Office workers want a small flying gift that lives on a desk, sits in a palm and flies in a room full of people. The product is a radio-controlled mini ducted quadcopter, sold as a set with its hand controller, a charging lead with its own charger, spares for what breaks, and any tool that the user needs.

Beginners will fly it, so it must level itself and hold its height. It will bump into walls and fall off desks, and its blades must not meet furniture sideways. It has no camera. It is used indoors, in the dry. The controller runs on common household cells.

The maker is a toy moulder with a hand assembly line. Its mould tools take one side action at most, it cannot reliably fill sections under 0.6 mm, and its aircraft line has no soldering stations.

| Target or limit | Value |
|---|---|
| Volume | 100,000 sets a year |
| Factory cost, unboxed set | 9 US dollars at most |
| Aircraft, over everything | 100 x 100 x 30 mm at most |
| Aircraft, ready to fly | 30 g at most |
| Whole set with cells | 125 g at most |
| Controller, over everything | 110 x 70 x 55 mm at most |
| Hover time per charge | 0.08 h (4.8 min) |
| Average power in flight | 10 W at 3.7 V nominal |
| Recharge | within 60 min from a USB Type-A port (plug 12 x 4.5 mm, 5 V, 0.5 A) |
| Fall | 0.75 m onto a hard floor, then flies again |
| Controller's cell cover (toy standard EN 62115) | opens only with a tool; its fastener stays with it |

## Design

**What the palm and the ten watts ask for**

Ten watts for 0.08 h is 0.8 Wh. A 3.7 V, 220 mAh lithium pouch holds 0.81 Wh and weighs 5.8 g. Doubling it would take an aircraft of about 24 g to 30 g before its cradle grows, so I stay with one pouch of 28 x 17 x 6.5 mm.

Two load cases matter. In hover each rotor carries 6 g. In a fall from a desk the aircraft lands with 0.024 x 9.81 x 0.75 = 0.18 J, often on one corner. The fall governs the structure.

**Where four ducts leave room for a battery**

Each duct is 36.2 mm across its lip. Four touching ducts would be compact, but the free circle between them is 36.2 x 1.414 - 36.2 = 15 mm, less than the battery's width, so the battery would block their air. Spreading them to the full 100 mm makes each arm 7.6 mm longer for no more thrust. I set the rotor axes 53 mm apart. The free circle is then 38.8 mm, and the battery's diagonal is 32.8 mm.

The battery could lie on top of the deck's ribs, but it would lift everything above it by 6.5 mm and the canopy's top from 26 to 32.5 mm, over the limit. Under the deck the room is free, because the motors hang there anyway. The cradle's underside stays 7.85 mm off the floor.

**Turning the propellers without gears**

Brushless motors would last longer, but each needs a three-phase bridge: 24 transistors in all, against four for brushed motors. The cost limit decides for brushed coreless motors, 6 x 15 mm, with the propeller pressed straight on the 0.8 mm shaft. Gears would add wheels, shafts and bearings at every corner.

The motor stalls at 1.75 mN m and 3.3 A, so 1.2 A at full throttle gives 1.75 x 1.2 / 3.3 = 0.64 mN m. I estimate 9.6 g of thrust there. Torque follows thrust, so hover takes 0.64 x 6 / 9.6 = 0.40 mN m, inside the motor's continuous 0.6. Full throttle is slightly over it and is for short climbs. The motor's two sintered bushes carry the rotor.

The propellers are PA6, 30.4 mm across, with about 0.8 mm between tip and duct. Their outer blades are about 0.6 mm thick, because thinner ones would not fill reliably. Their edges still run out to 0.25 mm, under the moulder's 0.6 mm; they must be thickened and the thrust measured again.

**One frame for ducts, motors and battery**

Separate ducts clipped to a centre could be replaced singly, but they add four joints to assemble and to break. I mould deck, ducts, motor holders and cradle in one shot. Each duct hangs on its own corner of the 0.8 mm deck, with a rib above and a keel 2.2 mm deep below.

The material is polypropylene because of the battery's spring leaf. As the pouch slides in, the 1.1 mm leaf bends 1.9 mm over 13.1 mm, a surface strain of 3 x 1.1 x 1.9 / (2 x 13.1²) = 1.8 %. ABS would be close to yielding at every battery change. The leaf's shape uses the tool's one side action.

Each motor is pushed into a collar held to 5.88 to 5.96 mm, onto a ledge and under two small barbs. Polypropylene relaxes under load, so the barbs back up the grip.

**Height hold under the canopy**

A barometer and a six-axis sensor share the flight board with the controller and radio. A foam pad under the canopy's roof shields the barometer from the rotors' wash. The ABS canopy snaps into the deck with two hooks, and its side action forms the tail window for the switch.

The switch cuts only the logic supply, which drops the transistor gates and stops the motors. A small slide switch could not carry their current. Unplugging the battery removes all power.

**A controller for two thumbs**

Two AA cells would bring the set from 110 to about 133 g, so the controller uses two AAA cells. Its ABS shells close on a lip and three screws. Two bought stick units stand 40.8 mm apart. Each turns a ball-shaped skirt under a fixed dome, which covers the mechanism. The pitch trim key sits between the domes and is taller than the roll key, so that a finger resting on both domes can still press it.

The cell door hooks in at one end and takes one screw at the other. The screw has a 1.4 mm waist in a 1.7 mm hole: it cuts its way through once and is then meant to stay in the door.

The door's outside has flat room for a label of 36 x 14 mm, which warns to keep fingers, hair and eyes away from the ducts. It lies in a recess 0.15 mm deep, so that it doesn't rub on the desk. The box and the instructions, which are still to be made, must repeat the warning for those who fly before they turn the controller over.

**Charging from a desk**

A linear charger set to 0.26 A keeps well inside the port's 0.5 A and needs no coil. Its translucent ABS case is welded shut and would let a lamp show, which isn't in the model yet. The USB shell passes through an end wall and a bulkhead, so prying on the plug goes into the case.

**Wires and currents**

Each motor has two 0.5 mm leads, which run through a hook and up a slot in the deck to a keyed plug, because the aircraft line cannot solder. The battery's 24 AWG lead ends in a keyed 5 A connector. Full throttle takes 4 x 1.2 = 4.8 A, and the cell can give 25 x 0.22 = 5.5 A. The motor plugs are rated 2 A, below the 3.3 A stall current, so firmware must limit each motor and stop all four when one jams.

**Assembly and service**

Motors go into the frame from above, then the board with two screws, the motor plugs and the propellers. Canopy, switch thumbpiece, battery and battery plug follow. The user can change the battery and, if fingers can pull them off their press fit, the propellers. That force is to be measured; if it is too high, a puller must be added to the set. Two spares of each hand are packed, with a cross-point screwdriver.

**Check against the brief**

- Volume: to be tested on the line. Apart from boards, foam and bought parts, everything is moulded.
- Cost: not costed; parts, moulding and labour must be added up against the 9 dollars. Brushed direct drive, the one-piece frame and the snap fits serve it.
- Aircraft size: met, 89.2 x 89.2 x 26.7 mm to the spinner tips, of 100 x 100 x 30.
- Aircraft mass: met by estimate, about 24 g of 30.
- Set mass: met by estimate, 110 g of 125.
- Controller size: met, 98 x 63 x 50 mm of 110 x 70 x 55.
- Hover time: to be tested. At 10 W the cell lasts 0.81 / 10 = 0.081 h, with almost no reserve; if it falls short, the pouch and cradle must grow.
- Average power: to be tested. An estimated 2.46 A from the cell in hover is 9.1 W. The windings carry more, about 0.75 A each, because their current runs on through the diodes between pulses.
- Recharge: to be tested. 220 / 260 h is 51 min, plus the taper at the end. If that takes over 9 min, the charging current must rise, as far as the cell allows.
- Fall: to be tested, above all on one corner.
- Cell cover: tool-only opening met, by the screw. That the screw can't wind back out through the thread it cut isn't shown; if it can, it needs a retaining washer. The standard's own tests are to be done.
- Sideways guarding: met. The blades turn wholly below the lip at 24.3 mm and above the duct's lower edge at 16.4 mm.
- Levelling and height hold: to be tested with the firmware.

The weak spots stay open. The ducts are open above and below, so a finger can still reach a blade. Grilles would use up the little reserve in hover time. Before release a test must show that a running blade does not break the skin; if it does, grilles and a larger battery are needed. The label on the cell door warns of the blades but doesn't guard them. Brushes wear; their life is to be measured, and spare motors packed if it is short. The propeller's bore needs a core pin ground to a hundredth of a millimetre. With both axes of a stick at their ends, a slit of about 2 mm opens beside the skirt. The skirt must be made deeper and the stick's diagonal travel cut, because a skirt deep enough for all of that travel would strike the board. Motor and connector protection rests on firmware that is still to be written. Should it hang while a rotor is jammed, motor and plug could overheat close to the battery, so before release each motor needs its own current cut-off that works without it, which adds to the cost. This need is missed, and the model has no such cut-offs. A resettable fuse that holds the 1.2 A of full throttle trips surely only at about twice that, 2.4 A, which is above the plug's 2 A. A trip circuit's current and delay must be worked out and tried, so that a motor can start and climb but a jammed one is stopped at part throttle too, and the circuit needs room on the flight board.

design.py (build123d, millimetres) builds the pieces and their assembly, and ends with product, the parts list, where each made piece names the folder of its shop programs. Its other words: bodies: what moves as one, the first standing still; joins: how the copies of a body hold; joints: a tree, each at 0 in the pose drawn; holds_by: the pair that keeps a setting, or hand, or load; followers: pushed along until they touch; cables: drawn only; order: each copy with the way it comes from, and how far; show: about six seconds of the product at work; set: formed after fitting; beside: lies by the product; limbs: a latch, tab or flap that bends as part of its piece; yearly: how many are made in a year; spec: the ratings, loads, sizes and flows of such a product; turn: leaves its place by turning; drives: what moves each axis; tools: tool points with their payload; balances: it walks, flies, swims or balances; tolerances: datums, sizes and fits that matter, by piece. Part 1 of 3:

FILE: design.py
"""Palm-sized ducted quadcopter with its transmitter, USB charger, screwdriver and spare propellers."""

import functools
import math

from build123d import *


# ---- Rotors: the nose points to -x, and diagonal rotors turn the same way
ARM = 26.5  # each rotor axis from the middle, in x and in y
ROTORS = {"front left": (-1, -1), "rear right": (1, 1), "front right": (-1, 1), "rear left": (1, -1)}
BLADE_ANGLES = {"front left": 41, "rear right": 63, "front right": 24, "rear left": 25}
DRAFT = 1

# ---- Frame
DECK_Z, DECK_T = 16.4, 0.8  # top of the deck, which is also the ducts' lower edge
DECK_UNDER = DECK_Z - DECK_T
DECK_SIDE, DECK_NOSE, DECK_TAIL, DECK_CORNER = 14, 15.8, 17.6, 19  # the last in degrees round a duct
DUCT_TOP, DUCT_FLARE_Z, DUCT_WALL = 24.3, 21.2, 0.75
THROAT_R, LIP_R, LIP_LAND = 15.95, 18.1, 0.7
WEB_T, WEB_PITCH, WEB_FOOT_R = 0.9, 5.2, 18.25
COLLAR_R, COLLAR_Z, COLLAR_TOP, COLLAR_GRIP = 3.9, 13.6, 18.6, 2.6
MOTOR_SEAT_D, MOTOR_Z, LEDGE_R = 5.95, 3.2, 2.5
MOTOR_SEAT_LIMITS = [-0.07, 0.01]  # across the collar's two lands, so that the widest still grips the can
MOTOR_BARB, MOTOR_BARB_W = 0.2, 1.6
STRAP_W, FOOT_R, FOOT_T = 4.1, 1.2, 0.8
STRUT_W, STRUT_TOP = 2.4, 17.8
VANE_W, VANE_RISE, VANE_T, VANE_ANGLE = 2, 1.2, 0.9, 120
HOOK_X, HOOK_L, HOOK_GAP, HOOK_T, HOOK_Z = 8.5, 3, 1.7, 0.7, 13.9
WIRE_SLOT_AT, WIRE_SLOT = (21.3, 2), (4.2, 2.2)  # from the rotor's axis; the motor's plug passes through it
RIB_X, RIB_Y, RIB_T, ARM_RIB_T, RIB_TOP = 8.6, 9.45, 1.2, 1.6, 19.1
KEEL_X, KEEL_H, KEEL_T = (11, 23.8), 2.2, 1.2  # from the rotor's axis
CRADLE_NOSE, CRADLE_TAIL, CRADLE_WALL = -14.9, 10.4, 0.8
CRADLE_STRAP, CRADLE_OPEN, CRADLE_PLAY, FLOOR_PLAY, STOP_H = (-6.5, 1), 4.5, 0.3, 0.15, 2.5
LEAF_W, LEAF_T, LEAF_PAD_X, LEAF_PRESS, LEAF_SWING = 8, 1.1, 11.5, 0.25, 9.5  # the sprung leaf under the battery
CATCH_H, CATCH_LAND, CATCH_RAMP, CATCH_PLAY = 1.9, 0.5, 30, 0.1  # its catch; the ramp in degrees
RING_END = RIB_X + RIB_T / 2
DECK_WINDOW_X, DECK_WINDOW_Y, DECK_WINDOW = -11.3, 5.2, (3, 5)
BOSS_XS, BOSS_D, BOSS_PILOT = (-10.5, 7.2), 3, 1
LATCH_W, LATCH_T, LATCH_BARB, LATCH_DROP, LATCH_ROOM, LATCH_PLAY = 4, 0.9, 0.6, 2.7, 0.8, 0.2

# ---- Canopy. Each level: z, half width at the waist, nose, tail, radius round the ducts, corner angles at flank, nose and tail
CANOPY_LEVELS = [
    (DECK_Z, 12.8, 15.3, 18.6, 18.35, 14, 14, 19),
    (19.6, 12.1, 14.6, 18.2, 18.45, 11.5, 11.5, 17.5),
    (25.2, 10.6, 13, 14.6, 18.6, 6.5, 6.5, 8.5),
    (26, 9.8, 12.2, 12.2, 18.9, 4.5, 4.5, 4.5),
]
CANOPY_TOP, CANOPY_WALL, CANOPY_WAIST = CANOPY_LEVELS[-1][0], 0.9, CANOPY_LEVELS[0][1]
ARM_CREASE, ARM_SLOPE = 14.4, 19  # the arms fall away from here along the diagonal, at this angle
BAND_AT, BAND_W, BAND_RISE = 15.6, 2, 0.25
ARCH_W, ARCH_Z = 15, 19.5
NOSE_SLOT = (12, 2.4)  # lets out the light of the nose lamp
HOOD_W, HOOD_X, HOOD_Z, HOOD_TOP, HOOD_BACK = 9.8, 16.9, 21.4, 24.7, 13.5
WINDOW_W, WINDOW_H, WINDOW_Z = 8, 1.9, 23
DIMPLE_D, DIMPLE_DEPTH, PIP_D = 2.4, 0.2, 1.1
THUMBPIECE_W, THUMBPIECE_H = 4.4, 1.6
THUMBPIECE_RIDGE, THUMBPIECE_BARB = (1, 1.4, 2.4), 0.5  # the ridge for the finger, and the barb behind the sill
THUMBPIECE_ROOM, THUMBPIECE_PLAY = 0.4, 0.2  # its room before the switch and the stem's tip, and the barb's behind the sill

# ---- Propeller. Each station: radius, leading edge (across, up), trailing edge (across, up), thickness
PROP_D, PROP_Z, BLADES = 30.4, 19.2, 4
HUB_R, HUB_H, HUB_WALL, HUB_BOSS_R, HUB_HOLLOW = 3.3, 7.5, 0.9, 1.2, 4
PROP_BORE, PROP_BORE_DEPTH, HUB_DOT_D = 0.78, 4, 0.8  # the shaft bottoms in the bore, which sets the propeller's height
PROP_BORE_LIMITS = [-0.06, 0]  # the widest bore still grips the shaft
BLADE_EDGE, BLADE_CAMBER = 0.25, 0.06
AEROFOIL = [(0, 0), (0.135, 0.7), (0.3, 0.97), (0.5, 1), (0.85, 0.95), (0.95, 0.62), (1, 0)]  # share of the chord from the trailing edge, share of the swell between the edges
BLADE_STATIONS = [
    (2.2, 1.8, 4.6, -1.8, 0.6, 1),
    (4.5, 2.6, 4.5, -2.3, 0.55, 0.9),
    (6.5, 3.1, 4.1, -2.5, 0.55, 0.8),
    (10, 2.65, 2.95, -2.4, 0.5, 0.7),
    (13, 2.15, 2.25, -2.1, 0.7, 0.62),
    (15.5, 1.45, 1.8, -1.6, 1.05, 0.62),
]

# ---- Coreless motor 6 x 15
MOTOR_D, MOTOR_L, CAN_WALL, CAN_TOP = 6, 15, 0.25, 0.35
SHAFT_D, SHAFT_OUT, CAP_H, CAP_PLUG = 0.8, 5, 0.9, 1.2
TUBE_D, BUSH_D, BUSH_L, TUBE_Z = 2, 1.5, 1.5, 3.5
MAGNET_D, CUP_D, CUP_WALL, CUP_Z, COMMUTATOR_D = 4.3, 5.2, 0.3, 2.5, 1.4

# ---- Flight electrics
BATTERY_L, BATTERY_W, BATTERY_T = 28, 17, 6.5
BATTERY_Z = DECK_UNDER - BATTERY_T
FLOOR_Z = BATTERY_Z - FLOOR_PLAY
CRADLE_Z = FLOOR_Z - LEAF_T
CATCH_X = BATTERY_L / 2 + CATCH_PLAY
LEAF_END = CATCH_X + CATCH_LAND + (CATCH_H + 0.5) / math.tan(math.radians(CATCH_RAMP))
BOARD_Z, BOARD_T, BOARD_HOLE = 19.4, 0.8, 1.4
BOARD_TOP = BOARD_Z + BOARD_T
BOARD_HALF = [(-13.2, 9.5), (-11.9, 11.1), (-8, 12.8), (-4, 10.4), (4, 10.4), (8, 12.8), (11.9, 11.1), (13.2, 9.5), (15.2, 4.5)]
MOTOR_SOCKET_AT, MOTOR_SOCKET_HEADING = (8.9, 9.2), 65  # mirrored to each corner
ACH_BACK, ACH_MOUTH, ACH_W, ACH_H, ACH_PITCH = -2, 2.3, 4.2, 1.4, 1.2  # JST ACH socket BM02B-ACHSS, two poles, plugged from above
ACH_PLUG, THIN_LEAD_D = (3.1, 3.2, 1.15), 0.5
BARO_AT, BARO_SIZE, FOAM_SIZE, FOAM_T = (6.3, -4.7), (2, 2.5, 1), 5, 5
SWITCH_X, SWITCH_SIZE, SWITCH_TRAVEL, STEM_SIZE = 12.8, (3.6, 7.6, 3.7), 2, (3.1, 1.5, 1.2)
# The battery's connector is the flat 2.0 mm pair of the Molex 51005 type, as on the charging lead; its housings' sizes are estimated
SOCKET_X, SOCKET_SIZE, PLUG_SIZE, PLUG_KEY, POLE_PITCH = 9.3, (8, 7.6, 3.6), (5, 5.6, 2.6), 0.7, 2
PLUG_GRIP, PLUG_RIDGES, POWER_LEAD_D = 5, 3, 1.2  # 24 AWG
SOCKET_Z = BOARD_Z - SOCKET_SIZE[2] / 2
AERIAL_PAD = (-4.7, -8.8)

# ---- Transmitter: x across, y away from the pilot, from the middle of its near edge
TX_PLACE = Location((5.4, 69.4, 0), (0, 0, 12))
SEAM_Z, TX_TOP, TX_WALL = 17, 30.5, 1.9
TX_UNDER = TX_TOP - TX_WALL
TX_SEAM = [(17.3, 0), (21.8, -5.8), (27.2, -10.8), (34, -12.5), (41, -10.2), (46.4, -4), (49, 6), (48.7, 16), (45.8, 26.5), (41.2, 36.5), (33.6, 45.5), (23.5, 49.4), (14, 50.4)]
TX_DECK = [(16.5, 3.5), (22, 1.5), (27.5, -3.2), (33.5, -5.5), (38, -4.2), (41.5, 0.5), (43, 8), (42.6, 16.5), (40.8, 25.5), (37.8, 34), (31.8, 42), (22.6, 46.6), (14, 47.4)]
TX_FLOOR = [(17.3, 10.5), (24.5, 6.5), (29.5, 1.5), (34, 0), (38, 1), (40.5, 5), (41.2, 11), (40.3, 17.5), (38, 25), (34.2, 32), (29, 38), (21.5, 40.5), (14, 41)]
TOP_CURVE = [(0, 0), (0.3, 0.07), (0.55, 0.21), (0.75, 0.42), (0.9, 0.7), (1, 1)]  # share of the height, share of the way in
FLOOR_CURVE = [(0, 0), (0.27, 0.05), (0.52, 0.17), (0.73, 0.35), (0.89, 0.6), (0.97, 0.82), (1, 1)]
GRIP_FALL_FROM, GRIP_FALL_TO, GRIP_FALL, DECK_TRIM = 9, -14, 4.5, 0.3
LIP_IN, LIP_H, LIP_PLAY = 0.85, 1.4, 0.15
GROOVE_W, GROOVE_DEPTH = 0.5, 0.3
PAD_LINE = [(20.5, 13), (22, 5), (26, -2.5), (30, -7), (34, -8.3), (38.5, -6.3), (41.8, -0.5), (43, 8), (42, 18.5), (39.4, 27.5), (36, 33.5)]
CENTRE_LINE = [(11.4, 1), (10, 6), (7.2, 12.5), (4.3, 20), (3.1, 28), (3.8, 34.5), (6, 39.4)]
PANEL_LINE = [(16.2, 1), (16, 6), (15, 14)]
PANEL_XS = (11.4, 16.4)
THUMB_REST = [(34, 24), (37.2, 19), (37.6, 12), (36, 5.5), (32.5, 2.5), (28.5, 4.5), (24.5, 9.5), (23, 17)]
VENT_X, VENT_YS, VENT_SIZE = 39.4, (11.2, 14.6, 18), (3, 1)
BROW_Y, BROW_SIZE, BROW_H = 43.3, (22, 7.4), 1
GRIP_DOTS_AT, GRIP_DOT_RINGS, GRIP_DOT_R, GRIP_DOT_DEPTH = (34.5, 2), ((5.2, 8), (7.6, 11)), 1, 0.2
CASE_SCREWS = [(-35.5, 1), (35.5, 1), (0, 43.6)]
POST_D, POST_BORE, POST_FLOOR, SCREW_CLEAR, SCREW_BOSS_D, SCREW_PILOT, PILOT_DEPTH = 6.8, 4.4, 1.6, 2.2, 4.2, 1.6, 6.6
BAY_Y, BAY_SIZE, BAY_ROOF, BAY_WALL = 24, (48.4, 22), 12.3, 1.4  # for two AAA cells
CELL_PITCH, CELL_Z, CELL_D, CELL_L = 11, 6.8, 10.3, 44.3
SADDLE_XS, SADDLE_T, SADDLE_H = (-14, 14), 1, 3
DOOR_T, DOOR_LAP, DOOR_PLAY, DOOR_SCREW_X, DOOR_CUP_D, DOOR_CUP_H, TONGUE_W, TONGUE_L = 1.3, 0.7, 0.2, 29.4, 6.6, 3.2, 8, 1.6
DOOR_SCREW_L, DOOR_SCREW_WAIST, DOOR_HOLE = 7, (1.4, 2.3), 1.7  # the screw is driven through the hole once, and its thread then keeps it in the door
WARNING_SIZE, WARNING_T = (36, 14), 0.1  # the label on the door's outside
CONTACT_T, CONTACT_W, CONTACT_Z, CONTACT_PIP, TAB_W, TAB_BENT, TAB_SLOT = 0.3, 9, 2.6, 0.8, 2.4, 2, 1
COIL_WIRE, COIL_RS, COIL_TURNS, COIL_FREE = 0.5, (3.8, 1.4), 3.5, 7.5
TX_BOARD_Z, TX_BOARD_T = 19.4, 1.6
TX_BOARD_TOP = TX_BOARD_Z + TX_BOARD_T
TX_BOARD_HALF = [(18.5, 4), (21, -0.3), (32, -0.3), (32.7, 2.7), (35, 3.6), (35, 36), (31, 39.8)]
TX_BOARD_SCREWS, TX_BOARD_RESTS, CELL_SOCKET_AT = [(-7, 32.5), (7, 32.5)], [(-22.5, 13.2), (22.5, 13.2)], (31.8, 20)
TX_AERIAL_PAD = (18.5, 15.5)

# ---- Sticks and keys
STICKS = [(-20.4, 28.2), (20.4, 28.2)]
PIVOT_Z, STICK_TILT = 28.2, 25
DOME_R, DOME_CENTRE_Z, DOME_RIM_R, DOME_RIM_Z, DOME_WALL = 19.3, 23.6, 16.6, 33.4, 1.2
DOME_WINDOW, DOME_WINDOW_R, DOME_PLAY, DOME_SHOULDER = 18.4, 4.5, 0.2, 0.9
DOME_SEAT_Z, DOME_LEDGE_R = 29.9, 13.8
STUDS, STUD_R, STUD_D, STUD_PLAY, STUD_HEAD = 4, 15.8, 1.6, 0.25, (2.8, 0.8)
PEG_FIT, CRUSH = 0.04, 0.1  # the thumb cap's hole is six-sided, and its flats give by CRUSH on the round peg
SKIRT_R, SKIRT_WALL, SKIRT_RING_R = 13.4, 1.1, 6
SKIRT_ANGLE = 78  # from the stick to the rim, which lies under the dome
NECK_D, NECK_H, CAP_PEG_D, CAP_PEG_H = 5.2, 16.8, 3.6, 2.6
THUMB_D, THUMB_WAIST, THUMB_H = 12, 2.5, 4.8
THUMB_DOTS, THUMB_DOT_R, THUMB_DOT_DEPTH = ((2.1, 6), (4.2, 10)), 1, 0.35
LEVER_D, LEVER_FLATS, LEVER_L, LEVER_BALL_R, SKIRT_HUB_D, SKIRT_HUB_Z = 4, 3, 11, 4, 6.2, 7
STICK_SIZE, POT_SIZE, YOKE_R, YOKE_H, YOKE_PIN_D = (13, 13, 10), (3, 9, 9.6), 5.3, 3.4, 1.8
STICK_LEGS, STICK_LEG, STICK_LEG_HOLE = (12, 10), (0.8, 1, 2.6), 1.5
ROCKERS = [(0, 20.4, 90), (27, 5.2, 16)]  # x, y, heading: pitch trim, then roll trim
ROCKER_L, ROCKER_W, ROCKER_TOP, PITCH_ROCKER_TOP, ROCKER_SWING = 12, 3, 32.3, 33.7, 5.3
ROCKER_OPENING, PLINTH_SIZE, PLINTH_H = (13.6, 3.7), (15.6, 5.6), 1.3
TRUNNION_D, TRUNNION_L, TRUNNION_PLAY, ROCKER_Z = 3.6, 6.8, 0.1, 26.7
PRONG_T, PRONG_W, PRONG_Z, PRONG_THROAT, PRONG_MOUTH = 0.9, 1.2, 25, 3.25, 4.1  # the forks that a rocker snaps into
KEY_PITCH, KEY_GAP, PLUNGER_D = 8, 0.2, 1.8
TACT_SIZE, TACT_H, TACT_BUTTON_D, TACT_TRAVEL = (4.5, 4.5, 3.2), 5, 2.4, 0.25
SLIDER_Y, SLIDER_SIZE, SLIDER_RIDGE, SLIDER_RECESS = 8.2, (11, 6, 1.6), (1.4, 1.2), 0.6
TX_SWITCH_SIZE, KNOB, KNOB_TOP = (8.6, 3.8, 3.6), 1.5, 29.6
SLIDER_PLAY, SLIDER_LAP, FLANGE_T = 0.3, 0.5, 1
SLIDER_Z = TX_TOP - SLIDER_RECESS + SLIDER_PLAY
LAMP_Y, LAMP_D, LAMP_TOP, LAMP_SINK_D = 36.4, 3, 30.8, 5.2

# ---- Charger: x from the plug's end of the case toward the lead
CHARGER_PLACE = Location((133.4, 13.2, 0), (0, 0, 77.5))
CHARGER_L, CHARGER_W, CHARGER_H, CHARGER_WALL, CHARGER_BULGE, CHARGER_CORNER = 33, 15.6, 7.4, 1.1, 0.7, 2.4
LABEL_X, LABEL_SIZE, LABEL_R, LABEL_DEPTH = 14.5, (19, 9), 1, 0.15
USB_W, USB_H, USB_OUT, USB_IN, USB_SHEET, USB_TAILS = 12, 4.5, 12, 5, 0.3, (3.5, 1, -1, -3.5)  # USB Type-A plug, seam up, so that pin 1 lies at +y
CHARGER_BOARD_Z, CHARGER_BOARD_T, CHARGER_BOARD_L, CHARGER_BOARD_W = 2.2, 0.8, 23, 13
USB_LUG_AT, USB_LUG_L, USB_LUG_SLOT, BULKHEAD_X = (7.3, 5.2), 1.8, (2.3, 1), 3.7
USB_SEAM = [(-12, 0), (-10.2, 0), (-10.2, 0.7), (-8, 0.7), (-8, -0.6), (-3, -0.6), (-3, 0.3), (0, 0.3)]
CHARGER_PEG_XS, PEG_D, CHARGER_BOSS_D, CHARGER_PEG_H, LEAD_PAD_X = (12, 21.5), 1.8, 3.6, 3, 26.3
WELD_RIDGE = (0.45, 0.3)
RELIEF_SIZE, RELIEF_NECK_D, RELIEF_RIBS, LEAD_D = (6, 7, 4.6), 3.2, 3, 1.8
CHARGE_PLUG_PLACE = Location((61.8, 93.8, 0), (0, 0, -17))
CHARGE_PLUG_L, CHARGE_PLUG_W, CHARGE_PLUG_H, CHARGE_TIP_L = 12, 9.6, 4.8, 4.4

# ---- Screwdriver, along x from the butt; spare propellers (x, y, heading)
HANDLE_L, HANDLE_R, HANDLE_FLATS, HANDLE_HEX_L = 48.5, 3.9, 6.9, 9.5
HANDLE_WAIST = [(21, 3.85), (25, 3.8), (32, 3), (40, 3.55), (48.5, 3.1)]
HANDLE_RINGS, HANDLE_RING_R = (12.6, 14.9, 17.2), 0.35
DRIVER_L, DRIVER_D, DRIVER_ROOT, WING_X, WING_SIZE = 76.5, 2, 3.5, 12, (5, 3.2, 0.8)  # the root and wings
DRIVER_PLACE = Location((44.6, -46.7, HANDLE_R), (0, 0, 85))
SPARES_CW, SPARES_CCW = [(65.7, 39.4, 20), (88.5, 55.7, 26)], [(69.1, 9.4, 36), (99, 24.6, 23)]

LOW = (Align.CENTER, Align.CENTER, Align.MIN)
HIGH = (Align.CENTER, Align.CENTER, Align.MAX)
FORE = (Align.MIN, Align.CENTER, Align.CENTER)
LEAN = math.tan(math.radians(DRAFT))


def polar(r, degrees):
    return r * math.cos(math.radians(degrees)), r * math.sin(math.radians(degrees))


def level(z):
    return Plane.XY.offset(z)


def both_sides(points):
    return [(s * x, y) for s in (-1, 1) for x, y in points]


def four_ways(shape):
    """A shape at the rear left corner, and its mirror images at the other three."""
    pair = [shape, shape.mirror(Plane.XZ)]
    return pair + [s.mirror(Plane.YZ) for s in pair]


# ======================================== Aircraft ========================================

POD_PLACE = Location((ARM, -ARM, 0), (0, 0, 135))


def duct_line(out, lip_r, lip_z):
    """One face of the duct's wall, from its lower edge up through the throat to the flare; out is its distance from the bore."""
    low, throat = (THROAT_R + out, DECK_Z), (THROAT_R + out + 0.1, DUCT_FLARE_Z)
    return [Edge.make_line(low, throat), Edge.make_tangent_arc(throat, Vector(throat) - Vector(low), (lip_r, lip_z))]


@functools.cache
def motor_seat():
    """The room in a motor holder: the seat, the ledge that stops the motor, and the hollow of the foot."""
    r, depth = MOTOR_SEAT_D / 2, COLLAR_TOP - MOTOR_Z - 2
    with BuildPart() as relief:
        with Locations((0, 0, COLLAR_TOP)):
            Cone(r, r + depth * LEAN * 0.65, depth, align=HIGH)
        with BuildSketch(Plane.XZ):
            Trapezoid(STRAP_W + 0.8, COLLAR_TOP, 90 + DRAFT, align=(Align.CENTER, Align.MIN))
        extrude(amount=MOTOR_D, both=True, mode=Mode.INTERSECT)
    with BuildPart() as seat:
        with BuildSketch(Plane.XZ):
            with BuildLine():
                Polyline((LEDGE_R, MOTOR_Z), (r, MOTOR_Z), (r, COLLAR_Z + COLLAR_GRIP), (r + 0.1, COLLAR_TOP - 0.3), (r + 0.25, COLLAR_TOP), (0, COLLAR_TOP), (0, FOOT_T), (FOOT_R - 0.4, FOOT_T))
                RadiusArc((FOOT_R - 0.4, FOOT_T), (LEDGE_R, MOTOR_Z), -3.2)
            make_face()
        revolve(axis=Axis.Z)
        # the straps have draft; the collar grips between them
        add(relief.part)
        # two barbs spring over the can's chamfer
        with BuildSketch(Plane.XZ):
            tip, top = MOTOR_D / 2 - MOTOR_BARB, MOTOR_Z + MOTOR_L
            Polygon((r + 0.1, top - 0.2), (MOTOR_D, top - 0.2), (MOTOR_D, COLLAR_TOP), (r, COLLAR_TOP), (tip, top + 0.2), (tip, top + 0.1), align=None)
            mirror(about=Plane.YZ)
        extrude(amount=MOTOR_BARB_W / 2, both=True, mode=Mode.SUBTRACT)
    return seat.part


@functools.cache
def pod():
    """One duct with its motor holder, strut, vanes and webs; +x points to the middle of the aircraft."""
    mid_r = THROAT_R + DUCT_WALL / 2
    with BuildPart() as webs:
        with BuildSketch(Plane.XZ):
            with BuildLine():
                add(duct_line(DUCT_WALL / 2, LIP_R - LIP_LAND / 2, DUCT_TOP - 0.2))
                Polyline((LIP_R - LIP_LAND / 2, DUCT_TOP - 0.2), (LIP_R, DUCT_TOP - 0.2), (WEB_FOOT_R, DECK_Z), (WEB_FOOT_R + 0.5, DECK_Z), (WEB_FOOT_R + 0.5, DECK_UNDER), (mid_r, DECK_UNDER), (mid_r, DECK_Z))
            make_face()
        revolve(axis=Axis.Z)
        with BuildSketch(Plane.YZ):
            for y, thickness in ((-WEB_PITCH, WEB_T), (0, KEEL_T + 0.2), (WEB_PITCH, WEB_T)):
                with Locations((y, DECK_UNDER)):
                    Trapezoid(thickness, DUCT_TOP - DECK_UNDER, 90 + DRAFT / 2, align=(Align.CENTER, Align.MIN))
        extrude(amount=ARM, mode=Mode.INTERSECT)
    with BuildPart() as part:
        # holder: a round-bottomed tube, opened on two sides so that a U-shaped strap is left as the foot
        with BuildSketch(Plane.XZ):
            with BuildLine():
                Polyline((COLLAR_R - 0.15, MOTOR_Z), (COLLAR_R, DECK_Z), (COLLAR_R - 0.04, COLLAR_TOP), (0, COLLAR_TOP), (0, 0), (FOOT_R, 0))
                RadiusArc((FOOT_R, 0), (COLLAR_R - 0.15, MOTOR_Z), -3.6)
            make_face()
        revolve(axis=Axis.Z)
        with BuildSketch(Plane.XZ):
            Polygon((STRAP_W / 2 - 0.1, 0), (MOTOR_D, 0), (MOTOR_D, COLLAR_Z), (STRAP_W / 2 + 0.1, COLLAR_Z), align=None)
            mirror(about=Plane.YZ)
        extrude(amount=MOTOR_D, both=True, mode=Mode.SUBTRACT)
        # duct
        with BuildSketch(Plane.XZ):
            with BuildLine():
                add(duct_line(0, LIP_R - LIP_LAND, DUCT_TOP))
                add(duct_line(DUCT_WALL, LIP_R, DUCT_TOP - LIP_LAND))
                Polyline((LIP_R - LIP_LAND, DUCT_TOP), (LIP_R, DUCT_TOP), (LIP_R, DUCT_TOP - LIP_LAND))
                Line((THROAT_R, DECK_Z), (THROAT_R + DUCT_WALL, DECK_Z))
            make_face()
        revolve(axis=Axis.Z)
        # the stout strut, with a hook for the motor's leads
        w = STRUT_W / 2
        with BuildSketch(Plane.YZ):
            Polygon((-w, DECK_UNDER), (w, DECK_UNDER), (w, STRUT_TOP - 0.5), (w - 0.5, STRUT_TOP), (0.5 - w, STRUT_TOP), (-w, STRUT_TOP - 0.5), align=None)
        extrude(amount=mid_r + 0.1)
        with BuildSketch(Plane.YZ.offset(HOOK_X)):
            far = w + HOOK_GAP
            Polygon((w - HOOK_T, DECK_UNDER), (w - HOOK_T, HOOK_Z + 0.5), (w, HOOK_Z), (far, HOOK_Z), (far + HOOK_T, HOOK_Z + 0.5), (far + HOOK_T, DECK_UNDER), (far, DECK_UNDER),
                    (far, HOOK_Z + HOOK_T), (w, HOOK_Z + HOOK_T), (w, DECK_UNDER), align=None)
        extrude(amount=HOOK_L / 2, both=True)
        # a keel joins it to the deck, under the duct's wall
        with BuildSketch(Plane.XZ):
            Polygon((KEEL_X[0], DECK_UNDER), (mid_r, DECK_UNDER - KEEL_H), (KEEL_X[1] - 2, DECK_UNDER - KEEL_H), (KEEL_X[1], DECK_UNDER - 1), (KEEL_X[1], DECK_UNDER), align=None)
        extrude(amount=KEEL_T / 2, both=True)
        # two vanes, which lean the way the swirling air runs
        for angle in (VANE_ANGLE, -VANE_ANGLE):
            with BuildSketch(Plane.YZ.rotated((0, 0, angle))):
                v = VANE_W / 2
                Polygon((v, DECK_Z), (v, DECK_Z + VANE_T), (-v, DECK_Z + VANE_RISE + VANE_T), (-v, DECK_Z + VANE_RISE), align=None)
            extrude(amount=mid_r)
        add(webs.part)
        add(motor_seat(), mode=Mode.SUBTRACT)
    return part.part


def star(z, side, nose, tail, radius, at_side, at_nose, at_tail, inset=0):
    """The outline of deck and canopy: four hollow flanks between four ends that follow the ducts."""
    def corner(sx, sy, degrees):
        dx, dy = polar(radius + inset, 45 + degrees)
        return Vector(sx * (ARM - dx), sy * (ARM - dy), z)

    turn = math.degrees(inset / radius) * 0.9
    at_side, at_end = at_side - turn, {-1: at_nose - turn, 1: at_tail - turn}
    edges = [Edge.make_three_point_arc(corner(-1, -1, -at_side), (0, inset - side, z), corner(1, -1, -at_side)),
             Edge.make_three_point_arc(corner(1, -1, -at_side), corner(1, -1, 0), corner(1, -1, at_end[1])),
             Edge.make_three_point_arc(corner(1, -1, at_end[1]), (tail - inset, 0, z), corner(1, 1, at_end[1])),
             Edge.make_three_point_arc(corner(1, 1, at_end[1]), corner(1, 1, 0), corner(1, 1, -at_side)),
             Edge.make_three_point_arc(corner(1, 1, -at_side), (0, side - inset, z), corner(-1, 1, -at_side)),
             Edge.make_three_point_arc(corner(-1, 1, -at_side), corner(-1, 1, 0), corner(-1, 1, at_end[-1])),
             Edge.make_three_point_arc(corner(-1, 1, at_end[-1]), (inset - nose, 0, z), corner(-1, -1, at_end[-1])),
             Edge.make_three_point_arc(corner(-1, -1, at_end[-1]), corner(-1, -1, 0), corner(-1, -1, -at_side))]
    return Face(Wire(edges))


@functools.cache
def cradle_openings():
    """The openings in the deck, down to the cradle's floor: one over its strap, and one over the leaf's end, which also takes the power socket."""
    with BuildPart() as openings:
        for x0, x1, width in ((CRADLE_STRAP[0], CRADLE_OPEN, BATTERY_W + 2 * CRADLE_PLAY + 0.3), (RING_END, LEAF_END + 1, LEAF_W + 0.4)):
            with BuildSketch(Plane.YZ.offset(x0)):
                with Locations((0, FLOOR_Z)):
                    Trapezoid(width, DECK_Z - FLOOR_Z, 90 + 0.6 * DRAFT, align=(Align.CENTER, Align.MIN))
            extrude(amount=x1 - x0)
    return openings.part


def cheek_windows():
    with BuildPart() as windows:
        with Locations((CRADLE_OPEN, 0, FLOOR_Z)):
            Box(RING_END - CRADLE_OPEN, BATTERY_W + 4, DECK_UNDER - FLOOR_Z, align=(Align.MIN, Align.CENTER, Align.MIN))
    return windows.part


@functools.cache
def battery_leaf():
    """Drawn as moulded, so it presses the pouch against the deck. The pouch rides up the ramp, bending it by 1.9 mm,
    and the catch springs up behind; a nail on the ramp frees it."""
    top, pad = BATTERY_Z + CATCH_H, BATTERY_Z + LEAF_PRESS
    with BuildPart() as leaf:
        with BuildSketch(Plane.XZ):
            Polygon((CRADLE_STRAP[1], CRADLE_Z), (LEAF_END, CRADLE_Z), (LEAF_END, BATTERY_Z - 0.5), (CATCH_X + CATCH_LAND, top), (CATCH_X, top), (CATCH_X, FLOOR_Z),
                    (LEAF_PAD_X + 1.4, FLOOR_Z), (LEAF_PAD_X + 0.3, pad), (LEAF_PAD_X - 0.3, pad), (LEAF_PAD_X - 1.4, FLOOR_Z), (CRADLE_STRAP[1], FLOOR_Z), align=None)
        extrude(amount=LEAF_W / 2, both=True)
    return leaf.part


@functools.cache
def make_frame():
    inner = BATTERY_W / 2 + CRADLE_PLAY
    with BuildPart() as frame:
        # deck
        extrude(star(DECK_UNDER, DECK_SIDE, DECK_NOSE, DECK_TAIL, WEB_FOOT_R, DECK_CORNER, DECK_CORNER, DECK_CORNER + 1.5), amount=DECK_T, dir=(0, 0, 1))
        # battery cradle: two cheeks with a window each, a strap between them that carries the leaf, and a stop at the nose
        with BuildSketch(level(DECK_UNDER)):
            with Locations(*[(CRADLE_NOSE, s * (inner + (CRADLE_WALL + 0.1) / 2)) for s in (-1, 1)]):
                Rectangle(CRADLE_TAIL - CRADLE_NOSE, CRADLE_WALL + 0.1, align=(Align.MIN, Align.CENTER))
        extrude(amount=CRADLE_Z - DECK_UNDER, taper=0.6 * DRAFT)
        with BuildSketch(Plane.YZ.offset(CRADLE_STRAP[0])):
            with Locations((0, CRADLE_Z)):
                Rectangle(2 * inner + CRADLE_WALL, LEAF_T, align=(Align.CENTER, Align.MIN))
        extrude(amount=CRADLE_STRAP[1] - CRADLE_STRAP[0])
        add([cradle_openings(), cheek_windows()], mode=Mode.SUBTRACT)
        add(battery_leaf())
        with BuildSketch(level(DECK_UNDER)):
            with Locations(((CRADLE_NOSE - BATTERY_L / 2) / 2, 0)):
                Rectangle(-CRADLE_NOSE - BATTERY_L / 2, 2 * inner + CRADLE_WALL)
        extrude(amount=-STOP_H, taper=DRAFT)
        # a ring of ribs under the board, and a rib from each of its corners to a duct, carry the arms
        with BuildSketch(level(DECK_Z)):
            Rectangle(2 * RIB_X + RIB_T, 2 * RIB_Y + RIB_T)
            with PolarLocations(ARM * math.sqrt(2) - WEB_FOOT_R, 4, 45):
                Rectangle(ARM / 2, ARM_RIB_T, align=(Align.MAX, Align.CENTER))
                Rectangle(WEB_T, KEEL_T)
            Rectangle(2 * RIB_X - RIB_T, 2 * RIB_Y - RIB_T, mode=Mode.SUBTRACT)
        extrude(amount=RIB_TOP - DECK_Z, taper=0.6 * DRAFT)
        # bosses for the flight board
        with BuildSketch(level(DECK_Z)):
            with Locations(*[(x, 0) for x in BOSS_XS]):
                Circle(BOSS_D / 2)
        extrude(amount=BOARD_Z - DECK_Z, taper=DRAFT)
        with Locations(*[(x, 0, BOARD_Z) for x in BOSS_XS]):
            CounterSinkHole(BOSS_PILOT / 2, BOSS_PILOT / 2 + 0.12, BOARD_Z - DECK_Z + 0.2)
        # openings: leads, the canopy's latches, and two that save weight
        with BuildSketch(level(DECK_UNDER)):
            with Locations(POD_PLACE * Pos(*WIRE_SLOT_AT)):
                RectangleRounded(*WIRE_SLOT, 0.5)
            mirror(about=Plane.XZ)
            mirror(about=Plane.YZ)
            with Locations(*[(0, s * (CANOPY_WAIST - (LATCH_T + LATCH_ROOM) / 2 + 0.05)) for s in (-1, 1)]):
                Rectangle(LATCH_W + 0.4, LATCH_T + LATCH_ROOM + 0.1)
            with Locations(*[(DECK_WINDOW_X, s * DECK_WINDOW_Y) for s in (-1, 1)]):
                RectangleRounded(*DECK_WINDOW, 0.8)
        extrude(amount=DECK_T, mode=Mode.SUBTRACT)
        add(four_ways(pod().moved(POD_PLACE)))
    return frame.part


@functools.cache
def canopy_body(inset=0):
    """The canopy's skin as a solid, or what lies so far inside it."""
    levels = [(row[0] - inset * share, *row[1:]) for row, share in zip(CANOPY_LEVELS, (math.copysign(1, inset), 0.2, 0.6, 1))]
    with BuildPart() as body:
        loft([star(*row, inset=inset * share) for row, share in zip(levels, (1, 1.05, 1.05, 0.5))], ruled=True)
        for angle in range(45, 360, 90):
            with Locations(Rot(0, 0, angle) * Pos(ARM_CREASE, 0, CANOPY_TOP - inset) * Rot(0, ARM_SLOPE, 0)):
                Box(ARM, ARM, ARM, align=LOW, mode=Mode.SUBTRACT)
    return body.part


@functools.cache
def tail_arch():
    with BuildPart() as arch:
        with BuildSketch(Plane.YZ.offset(HOOD_BACK)):
            with Locations((0, DECK_Z)):
                Trapezoid(ARCH_W + 2, ARCH_Z - DECK_Z, 72, align=(Align.CENTER, Align.MIN))
        extrude(amount=ARM / 3)
    return arch.part


@functools.cache
def rim_slots():
    """Notches in the canopy's rim: one over each arm's rib, and one before the nose lamp."""
    with BuildPart() as slots:
        with Locations((0, 0, DECK_Z)):
            with PolarLocations(ARM * math.sqrt(2) - WEB_FOOT_R, 4, 45):
                Box(4 * CANOPY_WALL, ARM_RIB_T + 0.5, RIB_TOP - DECK_Z + 0.25, align=LOW)
            with Locations((-DECK_NOSE, 0)):
                Box(6 * CANOPY_WALL, *NOSE_SLOT, align=LOW)
    return slots.part


@functools.cache
def hood_room():
    with BuildPart() as room:
        with Locations((HOOD_X - CANOPY_WALL, 0, WINDOW_Z + WINDOW_H / 2 + 0.1)):
            Box(5, WINDOW_W + 0.1, WINDOW_Z - ARCH_Z + 2, align=(Align.MAX, Align.CENTER, Align.MAX))
    return room.part


@functools.cache
def make_canopy():
    with BuildPart() as bands:
        for angle in range(45, 360, 90):
            with BuildSketch(Plane.XZ.rotated((0, 0, angle))):
                Polygon((BAND_AT - BAND_W / 2 - 0.3, DECK_Z), (BAND_AT + BAND_W / 2 + 0.3, DECK_Z), (BAND_AT + BAND_W / 2, CANOPY_TOP + 1), (BAND_AT - BAND_W / 2, CANOPY_TOP + 1), align=None)
            extrude(amount=ARM / 3, both=True)
        add(canopy_body(-BAND_RISE), mode=Mode.INTERSECT)
        split(bisect_by=level(CANOPY_TOP), keep=Keep.BOTTOM)
    with BuildPart() as canopy:
        add(canopy_body())
        add(bands.part)
        # hood round the tail window
        with BuildSketch(Plane.XZ):
            Polygon((HOOD_BACK, HOOD_Z), (HOOD_X + 0.1, HOOD_Z), (HOOD_X, HOOD_TOP), (HOOD_BACK, HOOD_TOP + 0.7), align=None)
        extrude(amount=HOOD_W / 2, both=True)
        add([canopy_body(CANOPY_WALL), hood_room(), tail_arch(), rim_slots()], mode=Mode.SUBTRACT)
        with Locations((HOOD_X, 0, WINDOW_Z)):
            Box(2 * CANOPY_WALL + 0.4, WINDOW_W, WINDOW_H, mode=Mode.SUBTRACT)
        # a latch under each flank
        y, tip, catch = CANOPY_WAIST, DECK_Z - LATCH_DROP, DECK_UNDER - LATCH_PLAY
        with BuildSketch(Plane.YZ):
            Polygon((y - LATCH_T, DECK_Z + 0.3), (y - LATCH_T, tip), (y - 0.3, tip), (y + LATCH_BARB, catch - 0.4), (y + LATCH_BARB, catch), (y, catch), (y, DECK_Z), (y - 0.2, DECK_Z + 0.3), align=None)
            mirror(about=Plane.YZ)
        extrude(amount=LATCH_W / 2, both=True)
        # dimple round the gate
        with BuildSketch(level(CANOPY_TOP)):
            Circle(DIMPLE_D / 2)
            Circle(PIP_D / 2, mode=Mode.SUBTRACT)
        extrude(amount=-DIMPLE_DEPTH, mode=Mode.SUBTRACT)
    return canopy.part


def blade_points(station):
    """A station's camber line, from the trailing to the leading edge."""
    r, lead_y, lead_z, trail_y, trail_z, _ = station
    width = lead_y - trail_y
    return [Vector(r, trail_y + width * s, trail_z + (lead_z - trail_z) * s + 4 * BLADE_CAMBER * width * s * (1 - s)) for s, _ in AEROFOIL]


def blade_section(station):
    """A cambered aerofoil with a rounded nose, which runs out to a fine trailing edge."""
    rise = [Vector(0, 0, (BLADE_EDGE + (station[-1] - BLADE_EDGE) * swell) / 2) for _, swell in AEROFOIL]
    upper, lower = ([p + h * way for p, h in zip(blade_points(station), rise)] for way in (1, -1))
    steps = [s for s, _ in AEROFOIL]
    return Face(Wire([Edge.make_spline(upper, parameters=steps), Edge.make_line(upper[-1], lower[-1]), Edge.make_spline(lower, parameters=steps), Edge.make_line(lower[0], upper[0])]))


@functools.cache
def make_propeller_ccw():
    """Its plain bore is 0.02 tight on the shaft, so the core pin must be ground and tried to 0.01."""
    with BuildPart() as blade:
        loft([blade_section(station) for station in BLADE_STATIONS])
        Cylinder(PROP_D / 2, HUB_H, align=LOW, rotation=(0, 0, 90), mode=Mode.INTERSECT)
    with BuildPart() as prop:
        with BuildSketch(Plane.XZ):
            Rectangle(HUB_R, HUB_H, align=Align.MIN)
            fillet(vertices().sort_by(Axis((0, 0, 0), (1, 1, 0)))[-1], HUB_R - 0.5)
        revolve(axis=Axis.Z)
        with PolarLocations(0, BLADES):
            add(blade.part)
        # the spinner is hollow round its boss
        with BuildSketch(Plane.XZ):
            Polygon((HUB_BOSS_R - 0.05, 0), (HUB_R - HUB_WALL + 0.05, 0), (HUB_R - HUB_WALL - 0.05, HUB_HOLLOW + 1), (HUB_BOSS_R + 0.05, HUB_HOLLOW + 1.6), align=None)
            Polygon((0, 0), (PROP_BORE / 2 + 0.2, 0), (PROP_BORE / 2, 0.3), (PROP_BORE / 2, PROP_BORE_DEPTH), (0, PROP_BORE_DEPTH), align=None)
            Polygon((0, HUB_H), (0, HUB_H - 0.12), (HUB_DOT_D / 2, HUB_H), align=None)
        revolve(axis=Axis.Z, mode=Mode.SUBTRACT)
    return prop.part


def make_propeller_cw():
    with BuildPart() as prop:
        add(make_propeller_ccw())
        mirror(about=Plane.XZ, mode=Mode.REPLACE)
    return prop.part


def make_motor_can():
    """The drawn can, with the tube that carries magnet and bushes."""
    with BuildPart() as can:
        with Locations((0, 0, CAP_H)):
            Cylinder(MOTOR_D / 2, MOTOR_L - CAP_H, align=LOW)
            chamfer(edges().sort_by(Axis.Z)[-1], 0.2)
            Cylinder(MOTOR_D / 2 - CAN_WALL, MOTOR_L - CAP_H - CAN_TOP, align=LOW, mode=Mode.SUBTRACT)
        with BuildSketch(level(TUBE_Z)):
            Circle(TUBE_D / 2)
        extrude(amount=MOTOR_L + 0.4 - TUBE_Z)
        Hole(BUSH_D / 2)
    return can.part


def make_motor_magnet():
    with BuildPart() as magnet:
        with BuildSketch(level(TUBE_Z + 0.3)):
            Circle(MAGNET_D / 2)
            Circle(TUBE_D / 2, mode=Mode.SUBTRACT)
        extrude(amount=MOTOR_L - CAN_TOP - TUBE_Z - 0.8)
    return magnet.part


def make_motor_bush():
    with BuildPart() as bush:
        Cylinder(BUSH_D / 2, BUSH_L, align=LOW)
        Hole(SHAFT_D / 2 + 0.015)
    return bush.part


def make_motor_cap():
    """The end cap, with the two brushes that bear on the commutator."""
    with BuildPart() as cap:
        Cylinder(MOTOR_D / 2 - 0.05, CAP_H, align=LOW)
        Cylinder(MOTOR_D / 2 - CAN_WALL, CAP_H + CAP_PLUG, align=LOW)
        with Locations((0, 0, CAP_H)):
            Cylinder(MAGNET_D / 2, CAP_PLUG, align=LOW, mode=Mode.SUBTRACT)
            with GridLocations(0, COMMUTATOR_D + 0.25, 1, 2):
                Box(MAGNET_D, 0.2, CAP_PLUG - 0.2, align=LOW)
    return cap.part


def make_motor_rotor():
    """Shaft, commutator and cup winding."""
    with BuildPart() as rotor:
        with Locations((0, 0, CUP_Z)):
            Cylinder(CUP_D / 2, MOTOR_L - 1 - CUP_Z, align=LOW)
        with Locations((0, 0, TUBE_Z - 0.3)):
            Cylinder(CUP_D / 2 - CUP_WALL, MOTOR_L, align=LOW, mode=Mode.SUBTRACT)
        with Locations((0, 0, CAP_H + 0.3)):
            Cylinder(COMMUTATOR_D / 2, TUBE_Z - CAP_H - 0.35, align=LOW)
        with Locations((0, 0, CAP_H + 0.03)):
            Cylinder(SHAFT_D / 2, MOTOR_L + SHAFT_OUT - CAP_H - 0.03, align=LOW)
    return rotor.part


def board_outline(half, across):
    """A board's corners, from those on one side of the axis that it is symmetric about."""
    return half + [(x, -y) if across == "x" else (-x, y) for x, y in half[::-1]]


def make_flight_board():
    with BuildPart() as board:
        with BuildSketch():
            Polygon(*board_outline(BOARD_HALF, "x")[::-1], align=None)
        extrude(amount=BOARD_T)
        with Locations(*[(x, 0) for x in BOSS_XS]):
            Hole(BOARD_HOLE / 2)
    return board.part


def make_barometer():
    with BuildPart() as chip:
        Box(*BARO_SIZE, align=LOW)
    return chip.part


def make_barometer_foam():
    """Stuck under the canopy's roof, so that its bare face lies on the barometer's vent."""
    with BuildPart() as foam:
        with BuildSketch():
            RectangleRounded(FOAM_SIZE, FOAM_SIZE, 0.5)
        extrude(amount=FOAM_T)
    return foam.part


def make_aircraft_switch():
    """Right-angle slide switch; its stem points to +x."""
    with BuildPart() as case:
        Box(*SWITCH_SIZE, align=LOW)
        with Locations((0, 0, WINDOW_Z - BOARD_TOP)):
            Box(1.4, 4.4 + SWITCH_TRAVEL, 1.4, mode=Mode.SUBTRACT)
            Box(SWITCH_SIZE[0], STEM_SIZE[1] + SWITCH_TRAVEL + 0.1, STEM_SIZE[2] + 0.1, align=FORE, mode=Mode.SUBTRACT)
    return case.part


def make_aircraft_switch_knob():
    with BuildPart() as knob:
        Box(1.3, 4.4, 1.3)
        Box(*STEM_SIZE, align=FORE)
    return knob.part


def make_thumbpiece():
    """From the switch's middle. It is pushed through the tail window onto the stem once the canopy is on; its barbs snap behind the sill, and its ridge stands 1.1 proud of the hood.
    The sill gives way inward as the barbs pass, so it can be pushed on past its place; the ridge then stops it on the hood, clear of the switch."""
    back, catch, face = SWITCH_SIZE[0] / 2 + THUMBPIECE_ROOM, HOOD_X - CANOPY_WALL - THUMBPIECE_PLAY - SWITCH_X, HOOD_X + 0.2 - SWITCH_X
    under, jaw, root = -THUMBPIECE_H / 2, (STEM_SIZE[1] + 0.1) / 2, STEM_SIZE[0] + THUMBPIECE_ROOM
    with BuildPart() as piece:
        with BuildSketch(Plane.XZ):
            Polygon((back, under - 0.1), (catch - 0.2, under - THUMBPIECE_BARB), (catch, under - THUMBPIECE_BARB), (catch, under), (face, under), (face, -under), (back + 0.3, -under), (back, -under - 0.2), align=None)
        extrude(amount=THUMBPIECE_W / 2, both=True)
        with Locations((face, 0, 0)):
            Box(*THUMBPIECE_RIDGE, align=FORE)
        chamfer(edges().filter_by(Axis.Z).group_by(Axis.X)[-1], 0.25)
        # the fork that takes the stem
        with BuildSketch():
            Polygon((back, -jaw - 0.3), (back + 0.3, -jaw), (root, -jaw), (root, jaw), (back + 0.3, jaw), (back, jaw + 0.3), align=None)
        extrude(amount=THUMBPIECE_H, both=True, mode=Mode.SUBTRACT)
    return piece.part


def plug_section(play=0):
    """The battery plug's nose; its two bevelled corners set the polarity."""
    with BuildSketch() as section:
        Rectangle(PLUG_SIZE[1] + play, PLUG_SIZE[2] + play)
        chamfer(vertices().group_by(Axis.Y)[0], PLUG_KEY)
    return section.sketch


def make_power_socket():
    with BuildPart() as socket:
        Box(*SOCKET_SIZE, align=FORE)
        with BuildSketch(Plane.YZ.offset(SOCKET_SIZE[0])):
            add(plug_section(-PEG_FIT))
        extrude(amount=-PLUG_SIZE[0], mode=Mode.SUBTRACT)
    return socket.part


def make_battery_plug():
    """From the socket's mouth, with a ridged grip."""
    ridge = PLUG_GRIP / (2 * PLUG_RIDGES - 1)
    with BuildPart() as plug:
        with BuildSketch(Plane.YZ):
            add(plug_section())
        extrude(amount=-PLUG_SIZE[0])
        Box(PLUG_GRIP, SOCKET_SIZE[1] - 0.8, SOCKET_SIZE[2] - 0.5, align=FORE)
        with Locations((PLUG_GRIP / 2, 0, 0)):
            with GridLocations(2 * ridge, 0, PLUG_RIDGES, 1):
                Box(ridge, *SOCKET_SIZE[1:])
    return plug.part


def lead_plug_outline(play=0):
    """The leads leave through its nose, toward +x; one cut corner keys it."""
    length, width, _ = ACH_PLUG
    with BuildSketch() as outline:
        with Locations((ACH_MOUTH - 0.4 - length / 2, 0)):
            Rectangle(length + play, width + play)
        chamfer(vertices().group_by(Axis.X)[0].sort_by(Axis.Y)[0], 0.6)
        Rectangle(ACH_MOUTH, 2 * ACH_PITCH + play, align=(Align.MIN, Align.CENTER))
    return outline.sketch


def make_lead_socket():
    with BuildPart() as socket:
        with Locations((ACH_BACK, 0, 0)):
            Box(ACH_MOUTH - ACH_BACK, ACH_W, ACH_H, align=(Align.MIN, Align.CENTER, Align.MIN))
        with BuildSketch(level(ACH_H)):
            add(lead_plug_outline(-PEG_FIT))
        extrude(amount=-ACH_PLUG[2], mode=Mode.SUBTRACT)
    return socket.part


def make_lead_plug():
    with BuildPart() as plug:
        with BuildSketch(level(ACH_H)):
            add(lead_plug_outline())
        extrude(amount=-ACH_PLUG[2])
    return plug.part


def make_battery():
    with BuildPart() as pouch:
        Box(BATTERY_L, BATTERY_W, BATTERY_T, align=LOW)
        fillet(edges(), 1)
    return pouch.part


# ======================================== Transmitter ========================================

def moved_in(half, by):
    """The right half of an outline, moved inward by so much."""
    chain = [Vector(0, half[0][1]), *map(Vector, half), Vector(0, half[-1][1])]
    normals = [Vector(a.Y - b.Y, b.X - a.X).normalized() for a, b in zip(chain, chain[1:])]
    return [tuple(p + (m + n) * (by / (1 + m.dot(n))))[:2] for p, m, n in zip(chain[1:], normals, normals[1:])]


def tx_outline(half, z):
    """Straight near and far edges between two grips."""
    right, left = ([Vector(s * x, y, z) for x, y in half] for s in (1, -1))
    steps = list(range(len(half)))
    return Face(Wire([Edge.make_line(left[0], right[0]), Edge.make_spline(right, parameters=steps), Edge.make_line(right[-1], left[-1]), Edge.make_spline(left[::-1], parameters=steps)]))


def tx_levels(end, end_z, curve, inset):
    """Half outlines and their heights from the seam to the deck or the floor, so far inside the skin."""
    way = math.copysign(1, end_z - SEAM_Z)
    start, end = moved_in(TX_SEAM, inset), moved_in(end, inset * (0.45 if way > 0 else 0.15))
    return [([(a + (c - a) * inward, b + (d - b) * inward) for (a, b), (c, d) in zip(start, end)], SEAM_Z + (end_z - way * inset - SEAM_Z) * up) for up, inward in curve]


@functools.cache
def over_deck(depth):
    """All that lies above the deck's face lowered by depth: level round the sticks, falling away on the grips."""
    with BuildPart() as above:
        with BuildSketch(Plane.YZ):
            with BuildLine():
                z, back = TX_TOP - depth, TX_SEAM[-1][1] + 2
                Polyline((GRIP_FALL_TO, z - GRIP_FALL), (GRIP_FALL_TO, 2 * TX_TOP), (back, 2 * TX_TOP), (back, z), (GRIP_FALL_FROM, z))
                TangentArc((GRIP_FALL_FROM, z), (GRIP_FALL_TO, z - GRIP_FALL), tangent=(-1, 0))
            make_face()
        extrude(amount=2 * TX_TOP, both=True)
    return above.part


@functools.cache
def top_body(inset=0):
    with BuildPart() as body:
        loft([tx_outline(*row) for row in tx_levels(TX_DECK, TX_TOP + DECK_TRIM, TOP_CURVE, inset)])
        add(over_deck(inset), mode=Mode.SUBTRACT)
    return body.part


@functools.cache
def bottom_body(inset=0):
    with BuildPart() as body:
        loft([tx_outline(*row) for row in tx_levels(TX_FLOOR, 0, FLOOR_CURVE, inset)])
    return body.part

def panel_grooves(end, end_z, curve):
    """Cutters for the grooves that run up the near face and part the middle panel from the grips."""
    line = [(half[0][1], z) for half, z in tx_levels(end, end_z, curve, GROOVE_DEPTH)]
    with BuildPart() as cutters:
        for x in [s * x for x in PANEL_XS for s in (-1, 1) if end_z or x == PANEL_XS[-1]]:
            with BuildSketch(Plane.YZ.offset(x)):
                with BuildLine():
                    Spline(*line)
                    Polyline(line[-1], (line[-1][0], end_z + math.copysign(1, end_z - SEAM_Z)), (-1, end_z + math.copysign(1, end_z - SEAM_Z)), (-1, SEAM_Z), line[0])
                make_face()
            extrude(amount=GROOVE_W / 2, both=True)
    return cutters.part


def rocker_places(z):
    return [Location((x, y, z), (0, 0, heading)) for x, y, heading in ROCKERS]


def fork_prongs():
    """Two prongs that hang from the deck and close under a rocker's trunnion, about its axis; it parts them by 0.18 each (3 % strain) as it snaps in.
    They carry the key until the case is shut; after that its two buttons bottom before a finger can push it out."""
    seat, throat, tip, root = (TRUNNION_D + TRUNNION_PLAY) / 2, PRONG_THROAT / 2, PRONG_Z - ROCKER_Z, TRUNNION_D / 2 + 0.5
    catch = -math.sqrt(seat ** 2 - throat ** 2)
    with BuildSketch() as prongs:
        with BuildLine():
            Polyline((throat, catch), (throat, catch - 0.15), (PRONG_MOUTH / 2, tip), (seat + PRONG_T - 0.05, tip), (seat + PRONG_T + 0.05, root), (seat, root), (seat, 0))
            RadiusArc((seat, 0), (throat, catch), seat)
        make_face()
        mirror(about=Plane.YZ)
    return prongs.sketch


@functools.cache
def make_top_shell():
    with BuildPart() as engraving:
        with BuildSketch(level(SEAM_Z)):
            for line in (PAD_LINE, CENTRE_LINE, PANEL_LINE):
                with BuildLine(mode=Mode.PRIVATE) as path:
                    Spline(*line)
                trace(path.edges(), GROOVE_W)
            mirror(about=Plane.YZ)
        extrude(amount=TX_TOP)
        add(over_deck(GROOVE_DEPTH), mode=Mode.INTERSECT)
    with BuildPart() as rests:
        with BuildSketch(level(SEAM_Z)):
            with BuildLine():
                Spline(*THUMB_REST)
                Line(THUMB_REST[-1], THUMB_REST[0])
            make_face()
            mirror(about=Plane.YZ)
        extrude(amount=TX_TOP)
        add(over_deck(GROOVE_DEPTH + 0.1), mode=Mode.INTERSECT)
    with BuildPart() as fork:
        with BuildSketch(Plane.XZ):
            add(fork_prongs())
        extrude(amount=PRONG_W / 2, both=True)
    with BuildPart() as room:
        add(top_body(TX_WALL))
        # screw bosses and the rockers' forks stay standing in the room
        with BuildSketch(level(SEAM_Z)):
            with Locations(*CASE_SCREWS):
                Circle(SCREW_BOSS_D / 2)
        extrude(amount=TX_TOP - SEAM_Z, taper=-0.6 * DRAFT, mode=Mode.SUBTRACT)
        with Locations(*rocker_places(ROCKER_Z)):
            with GridLocations(0, ROCKER_OPENING[1] + PRONG_W, 1, 2):
                add(fork.part, mode=Mode.SUBTRACT)
    with BuildPart() as shell:
        add(top_body())
        with BuildSketch(level(TX_TOP - DECK_TRIM)):
            with Locations((0, BROW_Y)):
                RectangleRounded(*BROW_SIZE, 1)
        extrude(amount=BROW_H + DECK_TRIM, taper=10)
        add(room.part, mode=Mode.SUBTRACT)
        extrude(tx_outline(moved_in(TX_SEAM, LIP_IN), SEAM_Z), amount=LIP_H + 0.1, dir=(0, 0, 1), mode=Mode.SUBTRACT)
        with BuildSketch(level(SEAM_Z)):
            with Locations(*CASE_SCREWS):
                Circle(SCREW_BOSS_D / 2)
        extrude(amount=LIP_H + 0.1)
        with Locations(*[(x, y, SEAM_Z) for x, y in CASE_SCREWS]):
            Cone(SCREW_PILOT / 2 + 0.02, SCREW_PILOT / 2 - 0.09, TX_UNDER - SEAM_Z - 0.4, align=LOW, mode=Mode.SUBTRACT)
        # grooves, thumb rests and the recess of the slider
        for cutter in (engraving.part, rests.part, panel_grooves(TX_DECK, TX_TOP + DECK_TRIM, TOP_CURVE)):
            add(cutter, mode=Mode.SUBTRACT)
        with BuildSketch(level(TX_TOP - SLIDER_RECESS)):
            with Locations((0, SLIDER_Y)):
                RectangleRounded(SLIDER_SIZE[0] + SWITCH_TRAVEL + 0.8, SLIDER_SIZE[1] + 0.8, 0.9)
        extrude(amount=SLIDER_RECESS + 0.1, mode=Mode.SUBTRACT)
        # a plinth lifts the pitch rocker between the domes
        with BuildSketch(level(TX_TOP - GROOVE_DEPTH)):
            with Locations(rocker_places(0)[0]):
                RectangleRounded(*PLINTH_SIZE, 1.2)
        extrude(amount=PLINTH_H + GROOVE_DEPTH, taper=2 * DRAFT)
        # each dome stands on a ledge, which takes a push or a fall
        with Locations(*[(x, y, DOME_SEAT_Z) for x, y in STICKS]):
            Cylinder(DOME_RIM_R + DOME_PLAY, 2 * BROW_H, align=LOW, mode=Mode.SUBTRACT)
        # openings
        with BuildSketch(level(TX_UNDER - 1)):
            with Locations(*STICKS):
                Circle(DOME_LEDGE_R)
                with PolarLocations(STUD_R, STUDS):
                    Circle((STUD_D + STUD_PLAY) / 2)
            with Locations(*rocker_places(0)):
                RectangleRounded(*ROCKER_OPENING, 0.7)
            with Locations((SWITCH_TRAVEL / 2, SLIDER_Y)):
                RectangleRounded(SLIDER_SIZE[0] + 2 * SLIDER_PLAY, SLIDER_SIZE[1] + 2 * SLIDER_PLAY, 0.8)
            with Locations(*both_sides([(VENT_X, y) for y in VENT_YS])):
                SlotOverall(*VENT_SIZE)
        extrude(amount=TX_WALL + PLINTH_H + 1, mode=Mode.SUBTRACT)
        with Locations((0, LAMP_Y, TX_TOP)):
            CounterSinkHole(LAMP_D / 2 + 0.15, LAMP_SINK_D / 2, TX_WALL, 100)
        # a level roof over the trunnions, where the deck falls away
        with Locations(*rocker_places(TX_UNDER)):
            Box(TRUNNION_D + TRUNNION_PLAY, TRUNNION_L + 0.4, TRUNNION_D / 2, align=HIGH, mode=Mode.SUBTRACT)
    return shell.part


def door_outline(play):
    """The battery door in plan, with the ear for its screw."""
    with BuildSketch() as outline:
        with Locations((0, BAY_Y)):
            RectangleRounded(BAY_SIZE[0] + 2 * (BAY_WALL + play), BAY_SIZE[1] + 2 * (DOOR_LAP + play), 1)
        with Locations((DOOR_SCREW_X - 2, BAY_Y)):
            SlotCenterToCenter(4, DOOR_CUP_D + 2 * play)
    return outline.sketch


def tab_places():
    return [(BAY_SIZE[0] / 2, BAY_Y + s * CELL_PITCH / 2) for s in (-1, 1)] + [(-BAY_SIZE[0] / 2, BAY_Y)]


@functools.cache
def tongue_pocket():
    """The way of the door's tongue through the end of the bay, over the floor."""
    with BuildPart() as pocket:
        with Locations((-BAY_SIZE[0] / 2, BAY_Y, 0)):
            Box(BAY_WALL + DOOR_PLAY, TONGUE_W + 0.6, TX_WALL + DOOR_T + 0.3, align=(Align.MAX, Align.CENTER, Align.MIN))
    return pocket.part
